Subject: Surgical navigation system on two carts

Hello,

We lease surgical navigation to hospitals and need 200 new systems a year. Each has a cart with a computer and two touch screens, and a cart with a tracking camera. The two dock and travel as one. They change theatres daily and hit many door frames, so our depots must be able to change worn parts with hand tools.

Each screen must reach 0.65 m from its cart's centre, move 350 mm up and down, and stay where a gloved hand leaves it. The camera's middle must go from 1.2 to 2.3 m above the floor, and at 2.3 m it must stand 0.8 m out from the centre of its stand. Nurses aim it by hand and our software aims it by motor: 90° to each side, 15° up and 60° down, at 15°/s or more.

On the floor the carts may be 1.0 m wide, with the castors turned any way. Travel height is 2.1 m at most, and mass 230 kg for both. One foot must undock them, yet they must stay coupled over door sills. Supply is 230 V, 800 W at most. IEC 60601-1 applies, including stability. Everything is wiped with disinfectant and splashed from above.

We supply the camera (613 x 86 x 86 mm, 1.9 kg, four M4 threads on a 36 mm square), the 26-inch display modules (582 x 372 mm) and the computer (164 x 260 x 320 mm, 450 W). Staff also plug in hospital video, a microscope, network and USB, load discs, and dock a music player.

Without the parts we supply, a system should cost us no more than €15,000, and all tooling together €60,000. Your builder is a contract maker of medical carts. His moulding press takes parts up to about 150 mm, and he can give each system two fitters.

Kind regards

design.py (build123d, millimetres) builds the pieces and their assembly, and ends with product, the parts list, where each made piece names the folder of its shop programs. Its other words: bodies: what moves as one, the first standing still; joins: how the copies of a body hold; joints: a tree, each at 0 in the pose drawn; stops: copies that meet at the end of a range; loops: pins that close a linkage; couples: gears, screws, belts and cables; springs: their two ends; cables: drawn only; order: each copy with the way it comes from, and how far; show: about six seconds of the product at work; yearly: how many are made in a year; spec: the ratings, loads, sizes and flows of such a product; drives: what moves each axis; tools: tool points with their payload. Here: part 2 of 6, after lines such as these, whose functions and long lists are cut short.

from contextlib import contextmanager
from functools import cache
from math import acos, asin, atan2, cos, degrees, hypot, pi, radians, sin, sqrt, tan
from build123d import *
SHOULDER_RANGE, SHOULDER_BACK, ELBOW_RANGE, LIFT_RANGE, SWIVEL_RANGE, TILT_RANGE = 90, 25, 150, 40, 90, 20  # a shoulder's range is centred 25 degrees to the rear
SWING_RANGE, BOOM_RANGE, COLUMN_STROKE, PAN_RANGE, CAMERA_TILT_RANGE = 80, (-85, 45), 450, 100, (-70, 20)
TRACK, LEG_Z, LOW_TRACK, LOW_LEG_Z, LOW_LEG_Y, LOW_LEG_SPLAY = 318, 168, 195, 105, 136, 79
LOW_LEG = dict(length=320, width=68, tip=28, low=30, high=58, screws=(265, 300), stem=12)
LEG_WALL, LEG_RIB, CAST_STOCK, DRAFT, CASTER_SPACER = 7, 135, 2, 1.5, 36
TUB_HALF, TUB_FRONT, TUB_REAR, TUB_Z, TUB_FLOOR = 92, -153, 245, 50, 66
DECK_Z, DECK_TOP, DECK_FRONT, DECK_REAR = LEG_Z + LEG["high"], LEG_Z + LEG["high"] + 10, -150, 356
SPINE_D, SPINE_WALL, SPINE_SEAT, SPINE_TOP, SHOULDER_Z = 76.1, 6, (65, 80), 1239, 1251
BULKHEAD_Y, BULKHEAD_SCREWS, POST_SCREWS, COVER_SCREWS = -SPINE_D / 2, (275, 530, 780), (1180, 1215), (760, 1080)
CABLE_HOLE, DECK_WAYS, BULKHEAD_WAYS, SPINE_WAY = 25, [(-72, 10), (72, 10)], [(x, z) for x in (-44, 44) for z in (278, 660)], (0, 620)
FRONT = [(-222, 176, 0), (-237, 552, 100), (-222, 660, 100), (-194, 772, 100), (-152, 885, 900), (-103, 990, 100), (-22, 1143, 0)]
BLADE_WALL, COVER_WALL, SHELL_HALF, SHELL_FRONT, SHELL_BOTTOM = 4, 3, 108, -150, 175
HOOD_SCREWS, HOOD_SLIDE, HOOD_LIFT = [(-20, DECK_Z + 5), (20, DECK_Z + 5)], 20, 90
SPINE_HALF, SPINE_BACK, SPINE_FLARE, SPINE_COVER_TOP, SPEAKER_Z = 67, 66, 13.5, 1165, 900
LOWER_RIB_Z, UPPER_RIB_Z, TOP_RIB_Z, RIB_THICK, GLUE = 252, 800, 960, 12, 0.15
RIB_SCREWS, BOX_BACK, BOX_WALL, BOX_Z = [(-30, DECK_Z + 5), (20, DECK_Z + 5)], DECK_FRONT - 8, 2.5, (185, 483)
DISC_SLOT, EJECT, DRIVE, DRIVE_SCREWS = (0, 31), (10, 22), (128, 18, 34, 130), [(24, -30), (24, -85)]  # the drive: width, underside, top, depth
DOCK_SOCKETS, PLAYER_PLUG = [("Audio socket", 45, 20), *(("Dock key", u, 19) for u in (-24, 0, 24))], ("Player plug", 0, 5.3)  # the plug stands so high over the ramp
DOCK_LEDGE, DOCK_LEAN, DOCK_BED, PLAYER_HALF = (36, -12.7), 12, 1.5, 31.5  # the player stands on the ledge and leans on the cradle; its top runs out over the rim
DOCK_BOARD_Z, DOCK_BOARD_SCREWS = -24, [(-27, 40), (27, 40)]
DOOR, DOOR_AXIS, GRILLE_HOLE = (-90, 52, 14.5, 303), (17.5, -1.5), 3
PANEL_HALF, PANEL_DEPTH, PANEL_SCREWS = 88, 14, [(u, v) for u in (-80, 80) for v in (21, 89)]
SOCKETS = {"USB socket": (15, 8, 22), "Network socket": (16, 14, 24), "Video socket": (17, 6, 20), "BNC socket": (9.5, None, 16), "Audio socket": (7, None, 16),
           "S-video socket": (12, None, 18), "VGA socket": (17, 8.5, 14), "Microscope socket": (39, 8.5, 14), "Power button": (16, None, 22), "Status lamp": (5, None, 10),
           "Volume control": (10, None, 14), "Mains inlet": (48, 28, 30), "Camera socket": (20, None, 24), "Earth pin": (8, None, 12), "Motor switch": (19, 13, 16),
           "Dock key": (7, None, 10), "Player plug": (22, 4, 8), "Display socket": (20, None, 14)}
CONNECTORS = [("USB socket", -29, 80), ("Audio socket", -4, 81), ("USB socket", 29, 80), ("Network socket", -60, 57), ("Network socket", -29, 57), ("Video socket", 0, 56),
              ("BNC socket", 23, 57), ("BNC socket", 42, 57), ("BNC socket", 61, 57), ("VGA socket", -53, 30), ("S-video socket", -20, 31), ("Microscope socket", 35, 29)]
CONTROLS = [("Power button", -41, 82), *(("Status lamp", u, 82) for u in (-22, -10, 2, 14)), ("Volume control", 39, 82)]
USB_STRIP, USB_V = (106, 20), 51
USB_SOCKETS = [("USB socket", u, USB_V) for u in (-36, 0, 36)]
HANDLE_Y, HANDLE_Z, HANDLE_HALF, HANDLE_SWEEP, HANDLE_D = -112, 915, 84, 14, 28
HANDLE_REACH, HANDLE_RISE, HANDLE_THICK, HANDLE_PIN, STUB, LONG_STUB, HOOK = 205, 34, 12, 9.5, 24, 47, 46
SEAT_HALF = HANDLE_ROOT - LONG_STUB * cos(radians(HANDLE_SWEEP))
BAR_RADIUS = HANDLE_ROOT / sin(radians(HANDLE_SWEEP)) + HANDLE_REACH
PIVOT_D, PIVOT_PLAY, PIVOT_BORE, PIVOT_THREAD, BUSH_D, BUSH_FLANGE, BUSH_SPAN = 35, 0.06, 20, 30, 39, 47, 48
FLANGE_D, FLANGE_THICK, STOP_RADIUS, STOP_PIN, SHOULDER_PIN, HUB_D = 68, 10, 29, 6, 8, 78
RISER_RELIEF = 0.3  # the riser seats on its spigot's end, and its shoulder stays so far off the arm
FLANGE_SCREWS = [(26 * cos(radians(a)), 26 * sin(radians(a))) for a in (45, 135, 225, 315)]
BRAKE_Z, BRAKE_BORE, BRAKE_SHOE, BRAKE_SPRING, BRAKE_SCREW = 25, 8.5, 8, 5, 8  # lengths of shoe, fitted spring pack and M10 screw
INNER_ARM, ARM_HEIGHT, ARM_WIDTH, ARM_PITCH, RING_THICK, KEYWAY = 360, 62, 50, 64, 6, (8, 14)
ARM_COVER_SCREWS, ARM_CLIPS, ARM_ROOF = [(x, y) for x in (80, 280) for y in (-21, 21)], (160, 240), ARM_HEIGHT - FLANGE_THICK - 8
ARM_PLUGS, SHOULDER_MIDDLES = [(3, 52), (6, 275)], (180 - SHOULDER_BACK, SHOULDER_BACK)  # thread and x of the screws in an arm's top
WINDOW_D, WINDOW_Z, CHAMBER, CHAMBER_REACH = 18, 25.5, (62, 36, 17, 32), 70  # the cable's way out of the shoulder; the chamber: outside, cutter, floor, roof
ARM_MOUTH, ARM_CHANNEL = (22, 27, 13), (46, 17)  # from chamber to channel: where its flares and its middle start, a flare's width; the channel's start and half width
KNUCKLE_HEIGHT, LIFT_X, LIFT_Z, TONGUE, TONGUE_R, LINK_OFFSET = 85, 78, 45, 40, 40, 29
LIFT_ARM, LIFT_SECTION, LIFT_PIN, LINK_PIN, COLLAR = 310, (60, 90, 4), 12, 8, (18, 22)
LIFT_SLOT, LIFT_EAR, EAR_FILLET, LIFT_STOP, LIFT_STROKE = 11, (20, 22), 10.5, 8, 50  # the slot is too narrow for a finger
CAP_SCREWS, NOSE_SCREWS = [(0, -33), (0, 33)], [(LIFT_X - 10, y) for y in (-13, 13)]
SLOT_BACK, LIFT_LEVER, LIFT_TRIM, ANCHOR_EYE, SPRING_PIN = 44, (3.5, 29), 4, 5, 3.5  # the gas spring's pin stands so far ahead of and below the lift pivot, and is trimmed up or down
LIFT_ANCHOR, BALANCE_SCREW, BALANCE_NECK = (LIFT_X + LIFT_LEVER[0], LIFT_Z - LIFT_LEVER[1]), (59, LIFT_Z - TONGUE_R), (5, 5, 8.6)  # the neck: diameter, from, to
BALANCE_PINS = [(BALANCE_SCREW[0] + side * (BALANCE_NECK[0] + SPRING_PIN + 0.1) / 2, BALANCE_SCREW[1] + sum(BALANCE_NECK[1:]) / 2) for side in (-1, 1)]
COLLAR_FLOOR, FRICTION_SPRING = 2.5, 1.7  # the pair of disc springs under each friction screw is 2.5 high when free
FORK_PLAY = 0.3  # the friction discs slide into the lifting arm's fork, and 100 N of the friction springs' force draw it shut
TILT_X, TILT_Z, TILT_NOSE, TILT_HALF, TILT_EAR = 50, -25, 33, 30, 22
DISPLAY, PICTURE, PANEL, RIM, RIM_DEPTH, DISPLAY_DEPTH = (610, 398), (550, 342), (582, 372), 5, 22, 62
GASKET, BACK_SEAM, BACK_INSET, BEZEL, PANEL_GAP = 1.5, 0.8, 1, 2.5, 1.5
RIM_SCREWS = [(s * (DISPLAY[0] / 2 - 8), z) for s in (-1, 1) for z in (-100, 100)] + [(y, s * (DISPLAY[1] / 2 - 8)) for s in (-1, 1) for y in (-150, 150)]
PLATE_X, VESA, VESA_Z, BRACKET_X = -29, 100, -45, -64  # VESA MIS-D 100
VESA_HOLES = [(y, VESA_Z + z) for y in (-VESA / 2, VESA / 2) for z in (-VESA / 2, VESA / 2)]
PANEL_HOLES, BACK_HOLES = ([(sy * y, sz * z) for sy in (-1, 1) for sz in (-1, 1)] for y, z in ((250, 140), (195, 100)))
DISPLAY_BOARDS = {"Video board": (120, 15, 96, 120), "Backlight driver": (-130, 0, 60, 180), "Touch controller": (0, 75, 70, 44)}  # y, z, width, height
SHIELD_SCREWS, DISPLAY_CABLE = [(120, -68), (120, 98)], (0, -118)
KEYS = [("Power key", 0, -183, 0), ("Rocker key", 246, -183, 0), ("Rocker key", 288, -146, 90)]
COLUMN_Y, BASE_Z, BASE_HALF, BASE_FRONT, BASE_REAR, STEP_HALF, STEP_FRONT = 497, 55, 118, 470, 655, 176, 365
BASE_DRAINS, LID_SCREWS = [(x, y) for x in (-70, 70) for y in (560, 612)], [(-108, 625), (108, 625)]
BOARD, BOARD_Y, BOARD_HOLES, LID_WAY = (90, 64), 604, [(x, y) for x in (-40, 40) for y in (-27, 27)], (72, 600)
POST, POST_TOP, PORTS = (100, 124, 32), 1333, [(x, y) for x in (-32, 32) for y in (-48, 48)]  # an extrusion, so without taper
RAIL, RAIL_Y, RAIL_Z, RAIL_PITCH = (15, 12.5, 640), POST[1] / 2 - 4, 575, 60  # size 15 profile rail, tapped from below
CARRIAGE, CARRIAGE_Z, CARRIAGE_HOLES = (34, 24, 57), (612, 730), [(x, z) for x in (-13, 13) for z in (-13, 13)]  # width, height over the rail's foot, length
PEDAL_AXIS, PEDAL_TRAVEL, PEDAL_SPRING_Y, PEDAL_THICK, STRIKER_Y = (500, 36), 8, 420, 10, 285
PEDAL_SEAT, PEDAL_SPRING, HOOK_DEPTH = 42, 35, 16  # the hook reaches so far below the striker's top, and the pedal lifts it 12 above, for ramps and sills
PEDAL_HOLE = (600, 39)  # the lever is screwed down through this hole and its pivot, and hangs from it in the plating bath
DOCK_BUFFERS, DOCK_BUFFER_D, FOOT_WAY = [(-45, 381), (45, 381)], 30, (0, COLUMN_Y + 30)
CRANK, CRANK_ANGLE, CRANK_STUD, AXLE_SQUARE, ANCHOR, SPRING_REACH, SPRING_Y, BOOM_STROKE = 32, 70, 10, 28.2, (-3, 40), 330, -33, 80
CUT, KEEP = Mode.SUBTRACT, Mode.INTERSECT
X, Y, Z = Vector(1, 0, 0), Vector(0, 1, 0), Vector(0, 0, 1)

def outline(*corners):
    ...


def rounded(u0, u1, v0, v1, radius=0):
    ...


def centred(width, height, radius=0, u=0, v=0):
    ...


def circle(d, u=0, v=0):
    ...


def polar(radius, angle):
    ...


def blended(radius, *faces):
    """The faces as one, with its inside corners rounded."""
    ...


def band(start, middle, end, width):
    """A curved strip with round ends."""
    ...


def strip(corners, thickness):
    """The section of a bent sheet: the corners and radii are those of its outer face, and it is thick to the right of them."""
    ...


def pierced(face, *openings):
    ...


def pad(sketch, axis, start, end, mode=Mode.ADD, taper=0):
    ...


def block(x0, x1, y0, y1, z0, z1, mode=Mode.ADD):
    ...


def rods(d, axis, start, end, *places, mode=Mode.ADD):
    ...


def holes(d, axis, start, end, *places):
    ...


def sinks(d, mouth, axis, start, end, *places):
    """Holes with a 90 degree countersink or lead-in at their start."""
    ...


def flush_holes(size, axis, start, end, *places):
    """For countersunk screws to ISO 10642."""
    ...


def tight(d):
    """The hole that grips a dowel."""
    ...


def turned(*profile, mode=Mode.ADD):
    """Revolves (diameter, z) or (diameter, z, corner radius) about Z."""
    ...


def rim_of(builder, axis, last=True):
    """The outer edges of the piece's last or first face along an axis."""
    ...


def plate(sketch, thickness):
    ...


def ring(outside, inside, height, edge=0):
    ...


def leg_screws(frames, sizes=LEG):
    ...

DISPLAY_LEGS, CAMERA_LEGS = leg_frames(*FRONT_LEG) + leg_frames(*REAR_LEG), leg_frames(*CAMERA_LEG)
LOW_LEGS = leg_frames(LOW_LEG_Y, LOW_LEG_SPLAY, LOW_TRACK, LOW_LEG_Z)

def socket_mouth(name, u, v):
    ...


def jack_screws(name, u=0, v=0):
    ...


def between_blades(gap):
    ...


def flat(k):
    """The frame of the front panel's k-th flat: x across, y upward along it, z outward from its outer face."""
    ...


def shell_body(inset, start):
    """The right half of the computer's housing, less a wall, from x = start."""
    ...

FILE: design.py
@cache
def make_shell_foot():
    """Bonded across the seam's lower end, and screwed to the deck."""
    room = shell_body(COVER_WALL + GLUE, -20)
    with BuildPart() as foot:
        block(0, 32, DECK_REAR, 400, DECK_Z - 12, DECK_TOP + 12)
        add(room, mode=KEEP)
        mirror(about=Plane.YZ)
        holes(4.5, "y", DECK_REAR, 400, *HOOD_SCREWS)
        holes(9, "y", DECK_REAR + 6, 400, *HOOD_SCREWS)
    return foot.part


@cache
def make_side_inset():
    return plate(outline((-156, 686, 3), (99, 637, 1500), (346, 572, 60), (360, 400, 900), (352, 252, 5), (290, 252, 5), (252, 294, 30), (-156, 448, 3)), 2)


@cache
def make_front_panel(notch_stock=0):
    room = between_blades(0.7)
    windows = [(0, rounded(*DOOR, 1)), (0, rounded(62, 86, 14.5, 303, 1)), (0, rounded(-88, 88, 313, 363, 1)), (1, rounded(-PANEL_HALF, PANEL_HALF, 13, 97, 2)),
               (2, rounded(-PANEL_HALF, PANEL_HALF, 12, 104, 2)), (5, dock_outline(0.3)), (5, spine_notch(notch_stock))]
    with BuildPart() as panel:
        pad(strip(FRONT, COVER_WALL), "x", -130, 130)
        add(room, mode=KEEP)
        for k, window in windows:
            extrude(flat(k) * window, amount=5, both=True, mode=CUT)
    return panel.part


def spine_side(side):
    """The frame of a flank of the spine cover at the loudspeaker: x rearward or forward, y up, z inward from its inner face."""
    normal = Vector(side * cos(radians(SPINE_FLARE)), sin(radians(SPINE_FLARE)), 0)
    return Plane(Vector(side * SPINE_HALF, 0, SPEAKER_Z) - normal * COVER_WALL, x_dir=normal.cross(Z), z_dir=-normal).location


def spine_notch(less):
    """Where the spine rises through the front panel's last flat."""
    (y0, z0, _), (y1, z1, _) = FRONT[-2:]
    lean = atan2(y1 - y0, z1 - z0)
    half = [(11 - less / 2, less, 19 - less), (27 - less, 20 + less / 2, 70), (38 - less, 52)]
    return Pos(0, (-y0 - COVER_WALL * cos(lean) - SPINE_D / 2 - 0.8) / sin(lean)) * outline(*half, *[(-p[0], *p[1:]) for p in half[::-1]])


@cache
def make_spine_cover():
    half = lambda y: SPINE_HALF - y * tan(radians(SPINE_FLARE))
    section = [(-half(-160), -160), (-half(SPINE_BACK), SPINE_BACK, 24), (half(SPINE_BACK), SPINE_BACK, 24), (half(-160), -160)]
    with BuildPart() as cover:
        pad(strip(section, COVER_WALL), "z", 680, SPINE_COVER_TOP)
        pad(outline((80, 694), (36, 694), (20, 697), (-170, 719), (-170, 1200), (80, 1200)), "x", -130, 130, KEEP)
        edge = [(-152, 700), (-134, 812), (-82, 925), (-18, 1032), (40, 1124), (40, 1200), (-200, 1200), (-200, 700)]
        for side in (-1, 1):
            extrude(Face(Wire.make_polygon([(side * half(y), y, z) for y, z in edge])), amount=6, both=True, mode=CUT)
        holes(4.5, "y", 50, 70, *[(0, z) for z in COVER_SCREWS])
        for side in (-1, 1):
            extrude([spine_side(side) * centred(58 if abs(v) == 30 else 68, 3, 1.5, side * 12, v) for v in range(-30, 31, 6)], amount=5, both=True, mode=CUT)
    return cover.part


@cache
def make_spine_cap():
    room = between_blades(0.8)
    with BuildPart() as cap:
        pad(outline((-18.8, 1107), (-18.8, 1147), (10, 1232, 45), (34, 1250, 14), (70, 1198, 45), (SPINE_BACK, SPINE_COVER_TOP + 1), (26, SPINE_COVER_TOP + 1), (26, 1107)), "x", -80, 80)
        add(room, mode=KEEP)
        holes(SPINE_D + 0.6, "z", 1100, SPINE_TOP - 1)
        holes(HUB_D + 1.5, "z", SPINE_TOP - 1, 1300)
        block(-32, 32, 15, 40, 1100, SPINE_COVER_TOP + 1, CUT)
        block(-30, 30, 0, 80, SPINE_TOP - 3, 1300, CUT)
        holes(10.4, "y", 30, 80, *[(0, z) for z in POST_SCREWS])
    return cap.part


def before_panel(k):
    """All that lies in front of the bond line behind the front panel's k-th flat."""
    return flat(k) * Solid.make_box(300, 600, 60, Plane((-150, -100, -COVER_WALL - GLUE)))


def box_plan(wall):
    """The storage box from above, less a wall; its corner clears the left leg."""
    left, right, back = DOOR[0] - 4 + wall, DOOR[1] + 3.5 - wall, BOX_BACK - wall
    return outline((left, -250), (left, -193 - wall / 2, 8 - wall), (-50 + wall / 2, back, 8 - wall), (right, back, 8 - wall), (right, -250))


@cache
def make_storage_box():
    """It closes the room behind the door off from the electrics, and braces the front panel against the deck."""
    with BuildPart() as box:
        pad(box_plan(0), "z", *BOX_Z)
        pad(box_plan(BOX_WALL), "z", BOX_Z[0] + BOX_WALL, BOX_Z[1] - BOX_WALL, CUT)
        add(before_panel(0), mode=CUT)
        for seat, depth in ((rounded(-100, 100, 299.5, 320), 1), (rounded(DOOR[0] + 2.5, DOOR[1] - 2.5, 0, 14), 1.5)):
            extrude(flat(0) * seat, amount=-COVER_WALL - depth - GLUE, mode=CUT)
        holes(4.5, "y", BOX_BACK - BOX_WALL, BOX_BACK, *RIB_SCREWS)
    return box.part


@cache
def make_drive_cradle():
    """In the user panel's frame; its foot is bonded to the panel's back."""
    width, low, high, _ = DRIVE
    half, face = width / 2 + 0.2, -COVER_WALL - 2
    with BuildPart() as cradle:
        pad(outline((8, face), (8, face - 6), (low - 3, face - 20), (low - 3, -95), (high - 4, -95, 4), (high + 10, face - 10), (high + 10, face)), "x", -half - 3, half + 3)
        block(-half, half, low - 0.2, 60, -100, 0, CUT)
        holes(3.4, "x", -half - 3, half + 3, *DRIVE_SCREWS)
    return cradle.part


@cache
def make_top_rib():
    room = between_blades(GLUE)
    with BuildPart() as rib:
        block(-130, 130, -130, -85, TOP_RIB_Z, TOP_RIB_Z + RIB_THICK)
        add(room, mode=KEEP)
        add(before_panel(4), mode=CUT)
    return rib.part


@cache
def make_lower_rib():
    room = between_blades(GLUE)
    with BuildPart() as rib:
        block(-130, 130, -214, DECK_FRONT - 6, LOWER_RIB_Z, LOWER_RIB_Z + RIB_THICK)
        add(room, mode=KEEP)
        block(-100, 100, BOX_BACK, DECK_FRONT + 12, LOWER_RIB_Z, LOWER_RIB_Z + RIB_THICK)
        pad(box_plan(-GLUE) & rounded(-130, 130, -260, BOX_BACK), "z", LOWER_RIB_Z, LOWER_RIB_Z + RIB_THICK, CUT)
        block(-42, 32, BOX_BACK, DECK_FRONT, DECK_Z - 2, LOWER_RIB_Z + RIB_THICK)
        holes(4.5, "y", BOX_BACK, DECK_FRONT, *RIB_SCREWS)
    return rib.part


@cache
def make_upper_rib():
    room = between_blades(GLUE)
    with BuildPart() as rib:
        pad(outline((-130, -190), (130, -190), (130, -138), (58, -138, 20), (58, BULKHEAD_Y - 2), (-58, BULKHEAD_Y - 2), (-58, -138, 20), (-130, -138)), "z", UPPER_RIB_Z, UPPER_RIB_Z + RIB_THICK)
        add(room, mode=KEEP)
        add(before_panel(3), mode=CUT)
        pad(rounded(-38, 38, -150, -54, 12), "z", UPPER_RIB_Z, UPPER_RIB_Z + RIB_THICK, CUT)
        holes(3.4, "y", BULKHEAD_Y - 2, BULKHEAD_Y - 18, (-48, UPPER_RIB_Z + 6), (48, UPPER_RIB_Z + 6))
    return rib.part


@cache
def make_panel_frame():
    room = flat(1).inverse() * between_blades(GLUE)
    with BuildPart() as frame:
        block(-130, 130, 9.5, 100.5, -COVER_WALL, -PANEL_DEPTH - 9)
        add(room, mode=KEEP)
        pad(rounded(-PANEL_HALF, PANEL_HALF, 13, 97, 2), "z", 0, -PANEL_DEPTH, CUT)
        block(-73, 73, 17, 93, 0, -30, CUT)
        holes(2.3, "z", 0, -30, *PANEL_SCREWS)
    return frame.part


@cache
def make_connector_panel():
    return plate(pierced(rounded(0.4 - PANEL_HALF, PANEL_HALF - 0.4, 13.4, 96.6, 2), *[socket_mouth(*s) for s in CONNECTORS],
                         *[circle(3.2, *p) for p in PANEL_SCREWS + [p for s in CONNECTORS for p in jack_screws(*s)]]), 2)


@cache
def make_user_panel():
    return plate(pierced(rounded(-PANEL_HALF - 6, PANEL_HALF + 6, 7, 109, 3), *[socket_mouth(*s) for s in CONTROLS], centred(*USB_STRIP, 2, 0, USB_V),
                         centred(126, 3, 1.5, *DISC_SLOT), circle(4, *EJECT), circle(2.5, EJECT[0] + 18, EJECT[1])), 2)


@cache
def make_usb_plate():
    """Bonded behind the user panel, it is the floor of the sunken strip."""
    return plate(pierced(centred(USB_STRIP[0] + 14, USB_STRIP[1] + 10, 3, 0, USB_V), *[socket_mouth(*s) for s in USB_SOCKETS]), 2)


@cache
def make_grille():
    pitch = 6
    wide = [(pitch * (k + row % 2 / 2), 317 + 5.2 * row) for row in range(9) for k in range(-14, 15 - row % 2)]
    tall = [(68 + pitch * (k + row % 2 / 2), 19 + 5.2 * row) for row in range(55) for k in range(3 - row % 2)]
    return plate(pierced(outline((-93, 300), (56, 300), (56, 9), (91, 9), (91, 367), (-93, 367)), *[circle(GRILLE_HOLE, *p) for p in wide + tall]), 1)


@cache
def make_door():
    left, right, top = DOOR[0] + 0.8, DOOR[1] - 0.8, DOOR[3] - 0.8
    leaf = outline((left, 21), (right, 21), (right, top), (19, top), (9, top - 17, 5), (-47, top - 17, 5), (-57, top), (left, top))
    return plate(pierced(leaf, circle(3, left + 8, 42)), COVER_WALL)


@cache
def make_door_pocket():
    with BuildPart() as pocket:
        block(-62, 24, 276, 299, -COVER_WALL, -18)
        block(-58, 20, 283, 297, -COVER_WALL, -16, CUT)
    return pocket.part


@cache
def make_hinge_leaf(moving=False):
    left, right = DOOR[0] + 3, DOOR[1] - 3
    spans = [(left + 25.2, right - 25.2)] if moving else [(left, left + 25), (right - 25, right)]
    with BuildPart() as leaf:
        block(left, right, *((21.5, 35) if moving else (3, 13.5)), -COVER_WALL - 1.5, -COVER_WALL)
        for start, end in spans:
            rods(5, "x", start, end, DOOR_AXIS)
            block(start, end, *((17.5, 22) if moving else (13, 17.5)), -COVER_WALL - 1.5, -COVER_WALL)
            if not moving:
                block(start, end, 14.7, 16, -1.5, 4)
        rods(2.6 if moving else 2.5, "x", left, right, DOOR_AXIS, mode=CUT if moving else Mode.ADD)
    return leaf.part


def dock_outline(more):
    return outline((-55 - more, 10 - more, 5), (55 + more, 10 - more, 5), (46 + more, 106 + more, 5), (-46 - more, 106 + more, 5))


DOCK_RAMP = Pos(0, *DOCK_LEDGE) * Rot(X=DOCK_LEAN)  # y runs up the ramp from the ledge, and z stands on it


@cache
def make_player_dock():
    """For a player up to 62 wide and of any length, with a 30-pin socket in its foot."""
    half = PLAYER_HALF
    with BuildPart() as pocket:
        pad(rounded(-half - 0.5, half + 0.5, 0, 75, 3), "z", 0, 20)
        pad(socket_mouth(*PLAYER_PLUG), "y", -9, 1)
    with BuildPart() as trough:
        pad(rounded(-half - 3.5, half + 3.5, -2, 60, 2), "z", -2.5, 11)
    with BuildPart() as cradle:
        cheek = [(half + 4.5, -1), (half + 4.5, 12, 2), (half, 12, 1), (half, DOCK_BED)]
        pad(outline(*cheek, *[(-p[0], *p[1:]) for p in cheek[::-1]]), "y", 22, 36)
        holes(7, "z", 0, DOCK_BED, (0, 29))
    with BuildPart() as dock:
        add(DOCK_RAMP * trough.part)
        block(-60, 60, 0, 120, -COVER_WALL, 20, CUT)
        pad(dock_outline(0), "z", -COVER_WALL, 0.5)
        pad(dock_outline(5), "z", -COVER_WALL - 2, -COVER_WALL)
        rods(7, "z", DOCK_BOARD_Z, DOCK_LEDGE[1] - 0.8, *DOCK_BOARD_SCREWS)
        add(DOCK_RAMP * pocket.part, mode=CUT)
        add(DOCK_RAMP * cradle.part)
        holes(2.3, "z", DOCK_BOARD_Z, DOCK_BOARD_Z + 9, *DOCK_BOARD_SCREWS)
        for name, u, v in DOCK_SOCKETS:
            pad(socket_mouth(name, u, v), "z", -6, 1, CUT)
            holes(11, "z", -6, -1.5, (u, v))
    return dock.part


@cache
def make_dock_board():
    """In the dock's frame."""
    back = DOCK_BOARD_Z - 1.6
    with BuildPart() as board:
        pad(rounded(-32, 32, 12, 45, 2), "z", back, DOCK_BOARD_Z)
        holes(3.2, "z", back, DOCK_BOARD_Z, *DOCK_BOARD_SCREWS)
        block(-16, 4, 26, 40, back - 4, back)
        for u in (14, 25):
            block(u - 4, u + 4, 13, 19, back - 5, back)
    return board.part


# Handles

def handle_end(half, y, side):
    """The frame of a stub's seat: x up, z outward."""
    return Plane((side * half, y, HANDLE_Z), x_dir=Z, z_dir=Vector(side * cos(radians(HANDLE_SWEEP)), sin(radians(HANDLE_SWEEP)), 0)).location


def seat_holes(frame, depth, pins):
    add([frame * Solid.make_cylinder(4, depth, Plane((0, 0, 0), z_dir=-Z)), *[frame * Solid.make_cylinder(tight(5) / 2, 9, Plane((x, 0, 0), z_dir=-Z)) for x in pins]], mode=CUT)


@cache
def make_handle_block():
    slope = 15 * tan(radians(HANDLE_SWEEP))
    side = [(HANDLE_HALF + slope, HANDLE_Y - 15), (HANDLE_HALF - slope, HANDLE_Y + 15), (26, HANDLE_Y + 15, 9), (26, BULKHEAD_Y)]
    with BuildPart() as tee:
        pad(outline(*side, *[(-p[0], *p[1:]) for p in side[::-1]]), "z", HANDLE_Z - 14, HANDLE_Z + 14)
        block(-26, 26, BULKHEAD_Y - 12, BULKHEAD_Y + 8, HANDLE_Z - 30, HANDLE_Z + 30)
        holes(SPINE_D, "z", HANDLE_Z - 30, HANDLE_Z + 30)
        holes(6.6, "y", BULKHEAD_Y - 12, BULKHEAD_Y + 1, (0, HANDLE_Z - 22), (0, HANDLE_Z + 22))
        for s in (-1, 1):
            seat_holes(handle_end(HANDLE_HALF, HANDLE_Y, s), 22, [-HANDLE_PIN])
    return tee.part


@cache
def make_handle_seat():
    slope, wall = 16 * tan(radians(HANDLE_SWEEP)), POST[0] / 2
    with BuildPart() as seat:
        pad(outline((wall, -16), (SEAT_HALF + slope, -16), (SEAT_HALF - slope, 16), (wall, 16)), "z", HANDLE_Z - 28, HANDLE_Z + 28)
        seat_holes(handle_end(SEAT_HALF, 0, 1), 14, [-HANDLE_PIN, HANDLE_PIN])
        holes(5.5, "x", wall, 70, (0, HANDLE_Z - 21), (0, HANDLE_Z + 21))
        holes(9.5, "x", wall + 4.5, 70, (0, HANDLE_Z - 21), (0, HANDLE_Z + 21))
    return seat.part


def handle_stub(length):
    with BuildPart() as stub:
        add(ring(HANDLE_D, 8.5, length, 0.5))
        holes(5.1, "z", 0, length, (-HANDLE_PIN, 0))
    return stub.part


@cache
def make_handle_stub():
    return handle_stub(STUB)


@cache
def make_long_handle_stub():
    return handle_stub(LONG_STUB)


@cache
def make_handle_arm():
    with BuildPart() as arm:
        pad(band((0, 0), (36, 105), (HANDLE_RISE, HANDLE_REACH), HANDLE_D + 2), "z", 0, HANDLE_THICK)
        fillet([e for e in arm.edges() if e.bounding_box().size.Z < 0.01], 1.5)
        holes(8.5, "z", 0, HANDLE_THICK, (0, 0), (HANDLE_RISE, HANDLE_REACH))
        holes(tight(5), "z", 0, HANDLE_THICK, (-HANDLE_PIN, 0))
    return arm.part


@cache
def make_cable_hook():
    with BuildPart() as hook:
        rods(HANDLE_D, "z", 0, HOOK - 8)
        pad(outline((-16, -17, 15), (46, -10, 9), (46, 10, 9), (-16, 17, 15)), "z", HOOK - 8, HOOK)
        holes(8.5, "z", 0, HOOK)
        holes(13.5, "z", 10, HOOK)
        holes(5.1, "z", 0, 7, (-HANDLE_PIN, 0))
    return hook.part


def bar_end(side):
    return Plane((side * BAR_RADIUS * sin(radians(HANDLE_SWEEP)), -BAR_RADIUS * cos(radians(HANDLE_SWEEP)), 0), z_dir=Vector(-side * cos(radians(HANDLE_SWEEP)), -sin(radians(HANDLE_SWEEP)), 0))


@cache
def make_handle_bar():
    """Its origin is the centre of its bow."""
    with BuildPart() as bar:
        revolve(bar_end(-1) * circle(HANDLE_D), Axis.Z, 2 * HANDLE_SWEEP)
        add([Solid.make_cylinder(4, 22, bar_end(side)) for side in (-1, 1)], mode=CUT)
    return bar.part


# Display arms

def pivot_profile(start, end):
    """The journal from start to end, and the thread for its locknut above."""
    d = PIVOT_D - PIVOT_PLAY
    return [(d, start), (d, end - 0.8), (d - 1.6, end), (PIVOT_THREAD - 2.4, end), (PIVOT_THREAD - 2.4, end + 2.5), (PIVOT_THREAD, end + 2.5), (PIVOT_THREAD, end + 8), (PIVOT_THREAD - 2, end + 9), (PIVOT_BORE, end + 9)]


def bush_seats(z):
    sinks(BUSH_D, BUSH_D + 1, "z", z + BUSH_SPAN, z + BUSH_SPAN / 2)
    sinks(BUSH_D, BUSH_D + 1, "z", z, z + BUSH_SPAN / 2)


def stop_groove(reach, middle=0):
    """The groove in the underside in which a stop pin travels so far to each side of an angle."""
    end = reach - degrees(0.5 / STOP_RADIUS)
    pad(band(*[polar(STOP_RADIUS, middle + a) for a in (-end, 0, end)], STOP_PIN + 1), "z", 0, 5, CUT)


def brake_hole(outside):
    """From -x onto the journal: the M10 thread, and the plain bore that guides the shoe."""
    holes(10, "x", -outside, -PIVOT_D / 2 - BRAKE_SHOE + 1, (0, BRAKE_Z))
    holes(BRAKE_BORE, "x", -outside, -15, (0, BRAKE_Z))


@cache
def make_brake_shoe():
    """It rubs with z = 0, and its spigot carries the springs."""
    d, tip = BRAKE_BORE - 0.15, BRAKE_SHOE + BRAKE_SPRING - 1
    with BuildPart() as shoe:
        turned((0, 0), (d, 0), (d, BRAKE_SHOE), (4, BRAKE_SHOE), (4, tip - 0.4), (3.2, tip), (0, tip))
    return shoe.part


def shoulder_window(level):
    """The frame of the window through which an arm's cable leaves the post, in the middle of the arm's range: z outward."""
    return Rot(Z=SHOULDER_MIDDLES[level]) * Pos(Z=level * ARM_PITCH + WINDOW_Z) * Rot(Y=90)


SHOULDER_STOP, KEYWAY_FOOT = polar(STOP_RADIUS, SHOULDER_MIDDLES[0] + 180), ARM_PITCH + BUSH_SPAN + 1.4


def flange_seat(top, floor=8):
    """The recess for a pivot pin, with its screw holes and cable way."""
    sinks(FLANGE_D + 0.1, FLANGE_D + 1.1, "z", top, top - FLANGE_THICK)
    holes(6.6, "z", top, top - FLANGE_THICK - floor, *FLANGE_SCREWS)
    holes(PIVOT_BORE + 2, "z", top, top - FLANGE_THICK - floor)


@cache
def make_shoulder_post():
    plug, bottom, top = SPINE_SEAT[0] - 0.08, POST_SCREWS[0] - 15 - SHOULDER_Z, ARM_PITCH + BUSH_SPAN + 3 + RING_THICK
    with BuildPart() as post:
        turned((PIVOT_BORE, bottom), (plug - 2, bottom), (plug, bottom + 1), (plug, SPINE_TOP - SHOULDER_Z), (HUB_D, SPINE_TOP - SHOULDER_Z), (HUB_D, -0.5), (HUB_D - 1, 0), *pivot_profile(0, top))
        pad(rounded(-KEYWAY[0] / 2, KEYWAY[0] / 2, KEYWAY_FOOT, top + 20, 1.6), "y", KEYWAY[1], 20, CUT)  # it lies above all bushes
        add([shoulder_window(level) * Solid.make_cylinder(WINDOW_D / 2, 20) for level in (0, 1)], mode=CUT)
        holes(tight(STOP_PIN), "z", 0, -10, SHOULDER_STOP)
        holes(6, "y", 35, 14, *[(0, z - SHOULDER_Z) for z in POST_SCREWS])
    return post.part


@cache
def make_shoulder_grommet():
    """Pressed into its window, below the journal's face; z = 0 is the post's axis."""
    with BuildPart() as grommet:
        turned((WINDOW_D + 0.1, 8.5), (WINDOW_D + 0.1, 14.7), (WINDOW_D - 4, 14.7, 1.6), (WINDOW_D - 4, 8.5, 1.6))
    return grommet.part


@cache
def make_stop_ring():
    """Its key is on +y; the upper arm's stop pin runs in the notch toward +x."""
    edge = SHOULDER_RANGE + degrees(asin(SHOULDER_PIN / 2 / STOP_RADIUS))
    with BuildPart() as stop:
        pad(pierced(circle(FLANGE_D), circle(PIVOT_D + 0.3)), "z", 0, RING_THICK)
        with BuildPart(mode=CUT):
            pad(outline((0, 0), *[polar(60, k * edge / 2 - SHOULDER_BACK) for k in range(-2, 3)]), "z", 0, RING_THICK)
            holes(2 * STOP_RADIUS - SHOULDER_PIN - 2, "z", 0, RING_THICK)
        block(0.15 - KEYWAY[0] / 2, KEYWAY[0] / 2 - 0.15, KEYWAY[1] + 0.3, 19, 0, RING_THICK)
    return stop.part


@cache
def make_shoulder_spacer():
    return ring(BUSH_FLANGE, PIVOT_D + 0.2, ARM_PITCH - BUSH_SPAN - 3, 0.5)


@cache
def make_shoulder_cap():
    with BuildPart() as cap:
        turned((0, 7), (HUB_D, 6, 3), (HUB_D, 0), (69.8, 0), (69.8, -3.6), (70.8, -3.6), (70.8, -4.2), (69.4, -6), (67, -6), (67, 4), (0, 4))
    return cap.part


def arm_outline():
    return blended(9, circle(HUB_D), centred(INNER_ARM, ARM_WIDTH, 0, INNER_ARM / 2), circle(HUB_D, INNER_ARM))


@cache
def make_inner_arm():
    with BuildPart() as arm:
        pad(arm_outline(), "z", 0, ARM_HEIGHT - 4)
        rods(HUB_D, "z", 0, ARM_HEIGHT, (0, 0), (INNER_ARM, 0))
        holes(70, "z", BUSH_SPAN, ARM_HEIGHT)
        holes(71.2, "z", ARM_HEIGHT - 6, ARM_HEIGHT - 3.5)
        holes(BUSH_FLANGE + 1, "z", 0, 1)
        sinks(BUSH_D, BUSH_D + 1, "z", BUSH_SPAN, 20)
        sinks(BUSH_D, BUSH_D + 1, "z", 1, 20)
        outside, cutter, floor, roof = CHAMBER
        pad(circle(outside) & outline((0, 0), *[polar(60, k * CHAMBER_REACH / 2) for k in range(-2, 3)]), "z", floor, roof, CUT)
        holes(cutter, "z", floor, roof, *[polar((outside - cutter) / 2, side * CHAMBER_REACH) for side in (-1, 1)])
        (flare, middle, width), (start, half) = ARM_MOUTH, ARM_CHANNEL
        pad(blended(7, rounded(start, INNER_ARM, -half, half, 9), circle(68, INNER_ARM)), "z", 0, ARM_ROOF, CUT)
        # The mouth is no wider than the channel and no higher than the chamber, so that the root keeps its full walls and a thick roof
        block(0, start, -half, half, 0, 1, CUT)
        block(middle, start + 20, width / 2 - half, half - width / 2, 0, roof, CUT)
        for side in (-1, 1):
            pad(rounded(flare, start + 20, *sorted((side * half, side * (half - width))), width / 2), "z", 0, roof, CUT)
        stop_groove(SHOULDER_RANGE, 180)
        for d, x in ARM_PLUGS:
            holes(d, "z", ARM_HEIGHT - 4, ARM_ROOF, (x, 0))
        with Locations((INNER_ARM, 0)):
            sinks(FLANGE_D + 0.1, FLANGE_D + 1.1, "z", ARM_HEIGHT, ARM_HEIGHT - FLANGE_THICK)
            holes(6.6, "z", 0, ARM_HEIGHT, *FLANGE_SCREWS)
            holes(PIVOT_BORE + 2, "z", 0, ARM_HEIGHT)
        holes(tight(SHOULDER_PIN), "z", BUSH_SPAN, BUSH_SPAN - 13, (-STOP_RADIUS, 0))
        holes(3, "z", 0, 10, *ARM_COVER_SCREWS)
        brake_hole(HUB_D / 2 + 1)
    return arm.part


@cache
def make_arm_cover():
    with BuildPart() as cover:
        pad(blended(9, rounded(42, INNER_ARM, 0.5 - ARM_WIDTH / 2, ARM_WIDTH / 2 - 0.5), circle(HUB_D - 1, INNER_ARM)), "z", -2, 0)
        flush_holes(3, "z", -2, 0, *ARM_COVER_SCREWS)
    return cover.part


@cache
def make_riser():
    with BuildPart() as riser:
        turned((0, -FLANGE_THICK), (FLANGE_D - 1, -FLANGE_THICK), (FLANGE_D, 0.5 - FLANGE_THICK), (FLANGE_D, RISER_RELIEF), (HUB_D, RISER_RELIEF), (HUB_D, ARM_PITCH), (0, ARM_PITCH))
        flange_seat(ARM_PITCH, ARM_PITCH)
    return riser.part


@cache
def make_pivot_pin():
    with BuildPart() as pin:
        turned((PIVOT_BORE, -FLANGE_THICK), (FLANGE_D - 1, -FLANGE_THICK), (FLANGE_D, 0.5 - FLANGE_THICK), (FLANGE_D, 0), *pivot_profile(0, BUSH_SPAN + 4.1))
        holes(6, "z", -FLANGE_THICK, 0, *FLANGE_SCREWS)
        holes(tight(STOP_PIN), "z", -FLANGE_THICK, 0, *[polar(STOP_RADIUS, a) for a in (0, ELBOW_RANGE - SWIVEL_RANGE, SWIVEL_RANGE - ELBOW_RANGE)])
    return pin.part


def lift_stop():
    """Where a knuckle's stop pin stands, as (x, z): with the arm at its lowest, it lies in the corner under the fork's ear."""
    corner = Vector(LIFT_EAR[0] - EAR_FILLET, -LIFT_EAR[1] - EAR_FILLET) + polar(EAR_FILLET - LIFT_STOP / 2, 45)
    return tuple(Vector(LIFT_X, LIFT_Z) + corner.rotate(Axis.Z, -LIFT_RANGE))[:2]

@cache
def make_knuckle():
    nose = LIFT_X + TONGUE_R
    with BuildPart() as knuckle:
        pad(blended(9, circle(HUB_D), rounded(0, nose, -TONGUE / 2, TONGUE / 2)), "z", LIFT_Z - TONGUE_R, LIFT_Z + TONGUE_R)
        pad(outline((-50, LIFT_Z - TONGUE_R), (nose, LIFT_Z - TONGUE_R, TONGUE_R), (nose, LIFT_Z + TONGUE_R, TONGUE_R), (-50, LIFT_Z + TONGUE_R)), "y", -50, 50, KEEP)
        rods(HUB_D, "z", 0, KNUCKLE_HEIGHT)
        holes(BUSH_FLANGE + 1, "z", 0, 1)
        holes(59, "z", BUSH_SPAN + 1, KNUCKLE_HEIGHT)
        bush_seats(1)
        pad(rounded(SLOT_BACK, nose + 20, -LIFT_SLOT / 2, LIFT_SLOT / 2, 5), "z", 0, KNUCKLE_HEIGHT, CUT)
        block(20, 60, -LIFT_SLOT / 2, LIFT_SLOT / 2, 54, KNUCKLE_HEIGHT, CUT)
        stop_groove(ELBOW_RANGE)
        holes(LIFT_PIN + 2, "y", -30, 30, (LIFT_X, LIFT_Z))
        holes(tight(LINK_PIN), "y", -30, 30, (LIFT_X, LIFT_Z + LINK_OFFSET))
        holes(tight(LIFT_STOP), "y", -30, 30, lift_stop())
        holes(SPRING_PIN, "y", -30, 30, *BALANCE_PINS)
        holes(3, "z", KNUCKLE_HEIGHT, KNUCKLE_HEIGHT - 10, *CAP_SCREWS, *NOSE_SCREWS)
        holes(6, "x", -40, -15, (0, 25))
    return knuckle.part


@cache
def make_knuckle_cap():
    """Its flat nose covers the slot and passes under the lifting arm, whose edge stays 25 from the dome."""
    with BuildPart() as cap:
        rods(HUB_D, "z", 0, 6)
        fillet(rim_of(cap, Axis.Z), 3.1)
        pad(rounded(0, LIFT_X + 4, 0.5 - TONGUE / 2, TONGUE / 2 - 0.5, 4), "z", 0, 2.5)
        with BuildPart(mode=CUT):
            rods(HUB_D - 5, "z", 0, 2.9)
            rods(9, "z", 0, 3, *CAP_SCREWS, mode=CUT)
        flush_holes(3, "z", 6, 0, *CAP_SCREWS)
        flush_holes(3, "z", 2.5, 0, *NOSE_SCREWS)
    return cap.part


@cache
def make_lift_arm():
    (width, height, wall), (start, ear) = LIFT_SECTION, LIFT_EAR
    end = [(start, -height), (start, -ear, EAR_FILLET), (-ear, -ear, ear), (-ear, ear, ear), (start, ear, EAR_FILLET), (start, height)]
    with BuildPart() as arm:
        pad(pierced(centred(width, height, 6), centred(width - 2 * wall, height - 2 * wall, 2)), "x", -ear, LIFT_ARM + ear)
        pad(outline(*end, *[(LIFT_ARM - p[0], *p[1:]) for p in end[::-1]]), "y", -width, width, KEEP)
        holes(LIFT_PIN, "y", -width, width, (0, 0), (LIFT_ARM, 0))
    return arm.part


@cache
def make_lift_pin():
    """Shorter than the fork is wide, so that its screws squeeze the fork onto the friction discs."""
    half = LIFT_SECTION[0] / 2 - 1
    with BuildPart() as pin:
        turned((0, -half), (LIFT_PIN - 1, -half), (LIFT_PIN - 0.04, 0.5 - half), (LIFT_PIN - 0.04, half - 0.5), (LIFT_PIN - 1, half), (0, half))
        for side in (-1, 1):
            holes(5, "z", side * half, side * (half - 14))
    return pin.part


@cache
def make_friction_disc():
    return ring(32, LIFT_PIN + 0.2, (LIFT_SECTION[0] - TONGUE - FORK_PLAY) / 2 - LIFT_SECTION[2])


@cache
def make_clamp_collar():
    """It holds the pivot cap; the friction screw presses it onto the fork through the disc springs in its cup."""
    with BuildPart() as collar:
        turned((5.5, 0), (COLLAR[0], 0), (COLLAR[0], 5), (COLLAR[1], 5), (COLLAR[1], 7), (15.5, 7), (15.5, COLLAR_FLOOR), (5.5, COLLAR_FLOOR))
    return collar.part


@cache
def make_friction_spring():
    """Two disc springs, rim to rim."""
    with BuildPart() as pair:
        turned((5.2, 0), (7, 0), (15, 0.15), (15, FRICTION_SPRING - 0.15), (7, FRICTION_SPRING), (5.2, FRICTION_SPRING))
    return pair.part


@cache
def make_spring_anchor():
    """In the knuckle's frame: it slides up and down between the back of the slot and the lift pin, and its fork takes the gas spring's eye."""
    (x, z), screw, boss = LIFT_ANCHOR, BALANCE_SCREW[0], LINK_PIN / 2 + 3.5
    back, front, low, top, half = SLOT_BACK + 0.05, LIFT_X - LIFT_PIN / 2 - 0.1, z - boss, LIFT_Z + LIFT_TRIM + 1, LIFT_SLOT / 2 - 0.2
    notch = BALANCE_SCREW[1] + 12 + LIFT_TRIM
    with BuildPart() as anchor:
        pad(outline((back, low), (screw - 7, low), (screw - 7, notch, 3.2), (screw + 7, notch, 3.2), (screw + 7, low), (x + boss, low, boss), (x + boss, z + boss, boss),
                    (front, z + boss, 6), (front, top, 3), (back, top)), "y", -half, half)
        fillet([e for e in anchor.edges().filter_by(Axis.Z) if e.center().X < back + 0.1], 5)
        pad(rounded(front + 0.3, x + 20, -ANCHOR_EYE / 2 - 0.35, ANCHOR_EYE / 2 + 0.35, 2.8), "z", 0, top, CUT)
        holes(LINK_PIN + 0.03, "y", -half, half, LIFT_ANCHOR)
        holes(6, "z", notch, top - 5, (screw, 0))
    return anchor.part


@cache
def make_balance_screw():
    """Two pins in its neck keep it in the knuckle; turned from below, it moves the spring anchor."""
    neck, low, high = BALANCE_NECK
    with BuildPart() as screw:
        turned((0, 0), (10.4, 0), (10.4, low), (neck, low), (neck, high), (9.9, high), (9.9, 11), (4.6, 11), (4.6, 13.5), (6, 13.5), (6, 31.4), (4.8, 32), (0, 32))
        block(-6, 6, -0.8, 0.8, 0, 2, CUT)
    return screw.part


def link(length, end, shank, pin, thick):
    """Both eyes take a lined bush."""
    with BuildPart() as bar:
        pad(blended(6, circle(end), centred(length, shank, 0, length / 2), circle(end, length)), "z", 0, thick)
        holes(pin + 2, "z", 0, thick, (0, 0), (length, 0))
    return bar.part


@cache
def make_level_link():
    return link(LIFT_ARM, 16, 10, LINK_PIN, 5)


@cache
def make_pivot_cap():
    """Its hub bears on the lift arm at z = 0; the skirt closes the joint on -x."""
    d, bore, recess, root = 2 * TONGUE_R, COLLAR[0] + 0.3, COLLAR[1] + 0.3, 1.3
    with BuildPart() as cap:
        turned((bore, 0), (27, 0), (27.4, 4.2, root), (d - 5.2, 3, root), (d - 5, 0.4), (d, 0.4), (d - 0.2, 5.2, 2.5), (30, 7), (recess, 7), (recess, 5), (bore + 0.2, 5), (bore, 0.4))
        with BuildPart():
            turned((d - 5, 0.4), (d - 4.7, -9), (d - 0.3, -9), (d, 0.4))
            pad(outline((-50, 0.4), (-10, 0.4), (-10.5, -9), (-50, -9)), "y", -50, 50, KEEP)
    return cap.part


def spring_length(reach, offset, angle):
    """Of a gas spring along an arm at an angle; offset is how its ends lie beside the arm's, as (x, z)."""
    return (Vector(polar(reach, angle)) + offset).length


@cache
def make_spring_tube(eye, width, start, stroke):
    """A gas spring's cylinder along Z, with its eye on the origin; its piston starts 40 into it."""
    with BuildPart() as tube:
        turned((0, 5), (10, 5), (10, start), (22, start, 2), (22, start + stroke + 75, 2), (10.1, start + stroke + 75), (10.1, start + stroke + 50), (18.1, start + stroke + 50), (18.1, start + 40), (0, start + 40))
        rods(eye + 8, "y", -width / 2, width / 2)
        holes(eye + 0.05, "y", -7, 7)
    return tube.part


@cache
def make_spring_rod(width, start, stroke, lengths):
    """Its flat eye is on the origin, its piston toward -Z; the working lengths lie in the middle of its stroke."""
    piston = start + 40 - round((sum(lengths) - stroke) / 2)
    with BuildPart() as rod:
        turned((0, piston), (18, piston), (18, piston + 10), (10, piston + 10), (10, -10), (0, -10))
        block(-4, 4, -min(width, 5) / 2, min(width, 5) / 2, -11, 0)
        rods(LINK_PIN + 7, "y", -width / 2, width / 2)
        holes(LINK_PIN + 0.05, "y", -7, 7)
    return rod.part


LIFT_SPRING = tuple(spring_length(LIFT_ARM, (-LIFT_LEVER[0], LIFT_LEVER[1]), a) for a in (-LIFT_RANGE, LIFT_RANGE))
BOOM_SPRING = tuple(spring_length(SPRING_REACH, ANCHOR, a) for a in BOOM_RANGE)


@cache
def make_tilt_block():
    height, apex, slope = 48, TILT_X + TILT_NOSE / cos(radians(TILT_RANGE)), tan(radians(TILT_RANGE))
    with BuildPart() as head:
        pad(blended(9, circle(HUB_D), rounded(0, apex, -TILT_HALF, TILT_HALF)), "z", -height, 0)
        pad(outline((-50, 10), (apex - (10 - TILT_Z) * slope, 10), (apex, TILT_Z, 46), (apex - (height + 10 + TILT_Z) * slope, -height - 10), (-50, -height - 10)), "y", -50, 50, KEEP)
        flange_seat(0, height)
        holes(11, "z", -height, -FLANGE_THICK - 8, *FLANGE_SCREWS)
        holes(10.2, "y", -40, 40, (TILT_X, TILT_Z))
    return head.part


@cache
def make_tilt_bracket():
    """Its origin is on the tilt axis."""
    face, outside = TILT_NOSE + 3, TILT_HALF + 5
    with BuildPart() as bracket:
        pad(strip([(-TILT_EAR, outside), (face, outside, 6), (face, -outside, 6), (-TILT_EAR, -outside)], 3), "z", -24, 24)
        pad(outline((-TILT_EAR, -TILT_EAR, 21), (20, -24), (50, -24), (50, 24), (20, 24), (-TILT_EAR, TILT_EAR, 21)), "y", -50, 50, KEEP)
        ear = [(outside - 10, -30, 2.5), (60, -30, 3), (60, -60, 8)]
        corners = [(-y, z, r) for y, z, r in ear] + ear[::-1] + [(outside - 10, -24, 2.5), (outside - 6, -24, 0)]
        lower = [(6 - outside, -24, 0), (10 - outside, -24, 2.5)] + corners
        pad(outline(*lower, *[(-y, -z, r) for y, z, r in lower]), "x", TILT_NOSE, face)
        holes(4.5, "x", TILT_NOSE, face, *[(y, z - VESA_Z) for y, z in VESA_HOLES])
        holes(10.3, "y", -50, 50)
    return bracket.part


# Displays

def housing_outline(inset):
    return centred(DISPLAY[0] - 2 * inset, DISPLAY[1] - 2 * inset, 20 - inset)


def key_outline(name):
    return circle(13) if name == "Power key" else centred(30, 11, 5.5)


@cache
def make_display_rim():
    """The front frame: the bezel is bonded into its face, its lip is screwed to the display plate, and the back laps over that lip."""
    with BuildPart() as rim:
        pad(housing_outline(0), "x", -RIM_DEPTH, 0)
        fillet(rim_of(rim, Axis.X), 3)
        pad(housing_outline(BACK_INSET + COVER_WALL + 0.6), "x", PLATE_X, -RIM_DEPTH)
        pad(housing_outline(RIM - 0.2), "x", -BEZEL, 0, CUT)
        pad(centred(PANEL[0] + 2 * PANEL_GAP, PANEL[1] + 2 * PANEL_GAP, 6.5), "x", PLATE_X, 0, CUT)
        holes(2.3, "x", PLATE_X, PLATE_X + 13, *RIM_SCREWS)
    return rim.part


@cache
def make_back_seal():
    """Free, it is a quarter thicker than the seam."""
    return plate(pierced(housing_outline(BACK_INSET), housing_outline(BACK_INSET + COVER_WALL)), 1.25 * BACK_SEAM)


def key_lead(y, z, turn):
    """Where a key's lead passes the bezel, beside the LCD module."""
    return tuple(Vector(y, z) + polar(3.8, turn - 90))[:2]


@cache
def make_display_bezel():
    return plate(pierced(housing_outline(RIM), centred(*[size + 2 * GASKET for size in PICTURE]), *[circle(2.5, *key_lead(*place)) for _, *place in KEYS]), BEZEL)


def panel_key(name):
    with BuildPart() as key:
        pad(key_outline(name), "z", 0, 0.8)
        for u in (0,) if name == "Power key" else (-9, 9):
            holes(6 if name == "Power key" else 4, "z", 0.5, 1, (u, 0))
    return key.part


@cache
def make_power_key():
    return panel_key("Power key")


@cache
def make_rocker_key():
    return panel_key("Rocker key")


@cache
def make_touch_glass():
    return plate(centred(*PICTURE), 3)


@cache
def make_glass_gasket():
    """Free, it is a fifth wider than the gap between glass and bezel."""
    return plate(pierced(centred(*[size + 2.2 * GASKET for size in PICTURE]), centred(*[size - 0.2 * GASKET for size in PICTURE])), 3)


@cache
def make_lcd_module():
    with BuildPart() as module:
        pad(centred(*PANEL, 2), "x", PLATE_X, -3)
        holes(4, "x", PLATE_X, PLATE_X + 8, *PANEL_HOLES)
    return module.part


def board_screws(y, z, width, height):
    return [(y - width / 2 + 5, z - height / 2 + 5), (y + width / 2 - 5, z + height / 2 - 5)]


@cache
def make_display_plate():
    with BuildPart() as back:
        ears = [centred(DISPLAY[0] - 9.6, 30, 4, 0, z) for _, z in RIM_SCREWS[:2]] + [centred(30, DISPLAY[1] - 9.6, 4, y) for y, _ in RIM_SCREWS[-2:]]
        pad(blended(0, centred(530, 310, 12), *ears), "x", PLATE_X - 3, PLATE_X)
        holes(3.2, "x", PLATE_X - 3, PLATE_X, *RIM_SCREWS)
        holes(4.5, "x", PLATE_X - 3, PLATE_X, *PANEL_HOLES)
        holes(7.1, "x", PLATE_X - 3, PLATE_X, *VESA_HOLES, *BACK_HOLES)
        holes(2.5, "x", PLATE_X - 3, PLATE_X, *SHIELD_SCREWS, *[p for sizes in DISPLAY_BOARDS.values() for p in board_screws(*sizes)])
        pad(centred(60, 24, 6, 0, 128), "x", PLATE_X - 3, PLATE_X, CUT)
    return back.part


@cache
def make_display_board(name):
    y, z, width, height = sizes = DISPLAY_BOARDS[name]
    with BuildPart() as board:
        pad(centred(width, height, 2, y, z), "x", PLATE_X - 7, PLATE_X - 8.6)
        rods(7, "x", PLATE_X - 3, PLATE_X - 7, *board_screws(*sizes))
        holes(2.8, "x", PLATE_X, PLATE_X - 9, *board_screws(*sizes))
        for k in (-1, 0, 1):
            pad(centred(0.4 * width, 0.14 * height, 0, y, z + k * 0.24 * height), "x", PLATE_X - 8.6, PLATE_X - 13 - k % 2 * 3)
    return board.part


@cache
def make_display_shield():
    (y, low), (_, high) = SHIELD_SCREWS
    foot, top = PLATE_X - 4.5, PLATE_X - 23
    with BuildPart() as shield:
        pad(strip([(foot, low - 7), (foot, low + 12, 1.5), (top, low + 12, 3), (top, high - 12, 3), (foot, high - 12, 1.5), (foot, high + 7)], 1.5), "y", y - 56, y + 56)
        holes(3, "x", PLATE_X, foot - 1, *SHIELD_SCREWS)
        holes(5, "x", top - 1, top + 3, *[(y + u, v) for u in range(-40, 41, 10) for v in (45, 55, 65)])
    return shield.part


def back_body(wall, past=0):
    """The display's back, less a wall; past carries it on beyond its edge."""
    lean, crown = 3, 41
    with BuildPart() as body:
        pad(housing_outline(BACK_INSET + wall - past * tan(radians(lean))), "x", past - RIM_DEPTH - BACK_SEAM, wall - DISPLAY_DEPTH, taper=lean)
        for axis, half in (("z", DISPLAY[0] / 2), ("y", DISPLAY[1] / 2)):
            edge, top = 1.08 * wall - crown, wall - DISPLAY_DEPTH
            pad(outline((20, -half), (edge, -half), (top, 62 - half, 60 - wall), (top, half - 62, 60 - wall), (edge, half), (20, half)), axis, -400, 400, KEEP)
        fillet([e for e in body.edges() if -50 < e.bounding_box().min.X and e.bounding_box().max.X < -28], 6 - wall)
    return body.part


@cache
def make_display_back():
    outer, inner = back_body(0), back_body(COVER_WALL, 1)
    with BuildPart() as back:
        add(outer)
        add(inner, mode=CUT)
        holes(10, "x", -70, -50, *VESA_HOLES)
        holes(SOCKETS["Display socket"][0] + 0.5, "x", -70, -50, DISPLAY_CABLE)
        flush_holes(4, "x", -DISPLAY_DEPTH, -50, *BACK_HOLES)
    return back.part


# Camera cart: base and column

def base_body():
    with BuildPart() as base:
        pad(rounded(-STEP_HALF, STEP_HALF, STEP_FRONT, BASE_FRONT + 20, 22), "z", BASE_Z, LOW_LEG_Z + CAST_STOCK, taper=DRAFT)
        pad(rounded(-BASE_HALF - 3, BASE_HALF + 3, BASE_FRONT - 3, BASE_REAR + 3, 22), "z", BASE_Z, LEG_Z + CAST_STOCK, taper=DRAFT)
        pad(rounded(-98, 98, 528, BASE_REAR - 12, 16), "z", LEG_Z + CAST_STOCK, BASE_Z + 16, CUT, taper=2)
        fillet([e for e in base.edges() if abs(e.center().Z - BASE_Z - 16) < 0.01], 6)
    return base.part


def step_face():
    """The low legs' seats."""
    return [rounded(*sorted((side * 92, side * 200)), 340, BASE_FRONT - 8, 11) for side in (-1, 1)]


@cache
def make_camera_base():
    with BuildPart() as base:
        add(base_body())
        block(-200, 200, 300, 700, LEG_Z, LEG_Z + 10, CUT)
        for seat in step_face():
            pad(seat, "z", LOW_LEG_Z, LOW_LEG_Z + 5, CUT)
        holes(10, "z", LEG_Z, LEG_Z - 28, *leg_screws(CAMERA_LEGS))
        holes(11, "z", BASE_Z, LOW_LEG_Z, *leg_screws(LOW_LEGS, LOW_LEG))
        holes(17.5, "z", BASE_Z, BASE_Z + 12, *leg_screws(LOW_LEGS, LOW_LEG))
        holes(6.6, "z", BASE_Z, BASE_Z + 16, *BASE_DRAINS)
        holes(4, "z", LEG_Z, LEG_Z - 14, *LID_SCREWS)
        holes(4, "z", BASE_Z, BASE_Z + 16, (-82, 586), (82, 586))
        holes(6, "z", BASE_Z, BASE_Z + 18, (-22, PEDAL_AXIS[0]), (22, PEDAL_AXIS[0]))
        holes(11, "z", BASE_Z, PEDAL_SEAT + PEDAL_SPRING, (0, PEDAL_SPRING_Y))
        holes(8, "z", BASE_Z, BASE_Z + 16, *DOCK_BUFFERS)
    return base.part


@cache
def make_base_lid():
    with BuildPart() as lid:
        pad(rounded(-115, 115, 566, BASE_REAR - 3, 16), "z", LEG_Z, LEG_Z + 2)
        holes(4.5, "z", LEG_Z, LEG_Z + 2, *LID_SCREWS)
        holes(4.2, "z", LEG_Z, LEG_Z + 2, *[(x, BOARD_Y + y) for x, y in BOARD_HOLES])
        holes(CABLE_HOLE, "z", LEG_Z, LEG_Z + 2, LID_WAY)
    return lid.part


@cache
def make_motor_board():
    return plate(pierced(centred(*BOARD), *[circle(3.2, *p) for p in BOARD_HOLES]), 1.6)


@cache
def make_column_foot():
    with BuildPart() as foot:
        pad(outline((-52, COLUMN_Y - 64, 10), (52, COLUMN_Y - 64, 10), (115, 490, 14), (115, 530, 14), (52, COLUMN_Y + 64, 10), (-52, COLUMN_Y + 64, 10), (-115, 530, 14), (-115, 490, 14)), "z", DECK_Z, DECK_TOP)
        flush_holes(10, "z", DECK_TOP, DECK_Z, *leg_screws(CAMERA_LEGS))
        holes(6.6, "z", DECK_Z, DECK_TOP, *[(x, COLUMN_Y + y) for x, y in PORTS])
        holes(8.5, "z", DECK_Z, DECK_TOP, (0, COLUMN_Y))
        holes(CABLE_HOLE, "z", DECK_Z, DECK_TOP, FOOT_WAY)
        holes(4, "z", DECK_Z, DECK_TOP, (-66, 538), (66, 538))
    return foot.part


BASE_SOCKETS = [("Camera socket", 40, 205), ("Motor switch", -40, 205)]


@cache
def make_base_cover():
    def hood(wall):
        with BuildPart() as body:
            side = [(58 - wall, COLUMN_Y - 72 + wall, 14), (BASE_HALF + 4 - wall, 484, 20), (BASE_HALF + 4 - wall, BASE_REAR + 4 - wall, 20)]
            pad(outline(*side, *[(-x, y, r) for x, y, r in side[::-1]]), "z", LEG_Z + 1 - wall, 300)
            pad(outline((-140, 100), (-140, 250 - wall), (-80, 284 - wall, 20), (80, 284 - wall, 20), (140, 250 - wall), (140, 100)), "y", 400, 700, KEEP)
            pad(outline((400, 100), (400, 300), (560, 300 - wall), (680, 226 - wall), (680, 100)), "x", -150, 150, KEEP)
        return body.part
    outer, inner = hood(0), hood(2)
    with BuildPart() as cover:
        add(outer)
        add(inner, mode=CUT)
        rods(13, "z", DECK_TOP, 283, (-66, 538), (66, 538))
        pad(centred(POST[0] + 2, POST[1] + 2, POST[2] + 1, 0, COLUMN_Y), "z", DECK_TOP, 300, CUT)
        notch = [(84, 464), (98, 449), (130, 449), (130, 584)]
        pad(outline(*notch, *[(-x, y) for x, y in notch[::-1]]), "z", LEG_Z - 10, DECK_Z + 2, CUT)
        holes(4.5, "z", DECK_TOP, 300, (-66, 538), (66, 538))
        holes(8, "z", DECK_TOP + 4, 300, (-66, 538), (66, 538))
        for socket in BASE_SOCKETS:
            pad(socket_mouth(*socket), "y", BASE_REAR - 5, BASE_REAR + 10, CUT)
    return cover.part


@cache
def make_pedal_lever():
    """Hook, pivot and pedal arm in one; (y, z) as it stands. Pressed, it stops against the base's front edge."""
    y, z = PEDAL_AXIS
    hook, tip = STRIKER_Y + 11, TUB_Z - HOOK_DEPTH
    stop = z + (BASE_Z - z) * cos(radians(PEDAL_TRAVEL)) - (y - STEP_FRONT) * sin(radians(PEDAL_TRAVEL))
    lever = outline((hook - 40, 70, 4), (hook - 40, 60), (hook - 7, tip), (hook, tip), (hook, TUB_Z + 2, 1), (323, TUB_Z + 2, 8), (344, z - 14, 12), (y, z - 16, 200), (678, z - 1, 20), (712, 70), (750, 70), (750, 84), (700, 84, 8),
                    (672, z + 14, 8), (650, z + 14), (648, BASE_Z - 3), (632, BASE_Z - 3), (630, z + 14), (y, z + 10), (PEDAL_SPRING_Y + 10, PEDAL_SEAT), (PEDAL_SPRING_Y - 6, PEDAL_SEAT), (STEP_FRONT + 10, stop), (352, stop, 8), (334, 70, 10))
    return plate(pierced(lever, circle(8.03, y, z), circle(6.6, *PEDAL_HOLE)), PEDAL_THICK)


@cache
def make_pedal_pad():
    with BuildPart() as tread:
        pad(rounded(-32, 32, 708, 758, 10), "z", 72, 90)
        fillet(rim_of(tread, Axis.Z), 3)
        block(-PEDAL_THICK / 2 - 0.2, PEDAL_THICK / 2 + 0.2, 700, 750.1, 60, 84, CUT)
    return tread.part


@cache
def make_pedal_clevis():
    y, z = PEDAL_AXIS
    with BuildPart() as clevis:
        block(-30, 30, y - 12, y + 12, BASE_Z - 6, BASE_Z)
        block(-14, 14, y - 12, y + 12, z - 11, BASE_Z)
        block(-PEDAL_THICK / 2 - 0.2, PEDAL_THICK / 2 + 0.2, y - 12, y + 12, z - 11, BASE_Z - 6, CUT)
        holes(6.6, "z", BASE_Z - 6, BASE_Z, (-22, y), (22, y))
        holes(tight(8), "x", -14, 14, PEDAL_AXIS)
    return clevis.part


@cache
def make_buffer():
    with BuildPart() as buffer:
        rods(10, "z", -3, 0)
    return buffer.part


@cache
def make_pedal_spring():
    return ring(10, 7.6, PEDAL_SPRING)


def post_section():
    room = centred(POST[0] - 12, POST[1] - 8, POST[2] - 5).cut(*[circle(13, *p) for p in PORTS]).faces()[0]
    return pierced(centred(*POST), room, *[circle(5, *p) for p in PORTS])


RAIL_SCREWS = [(0, z) for z in range(RAIL_Z + 20, RAIL_Z + RAIL[2], RAIL_PITCH)]
CARRIAGE_Y, CARRIAGE_SCREWS = RAIL_Y - CARRIAGE[1], [(x, middle + z) for middle in CARRIAGE_Z for x, z in CARRIAGE_HOLES]
RAIL_TRACKS = [(side * RAIL[0] / 2, RAIL_Y - RAIL[1] + 4) for side in (-1, 1)]
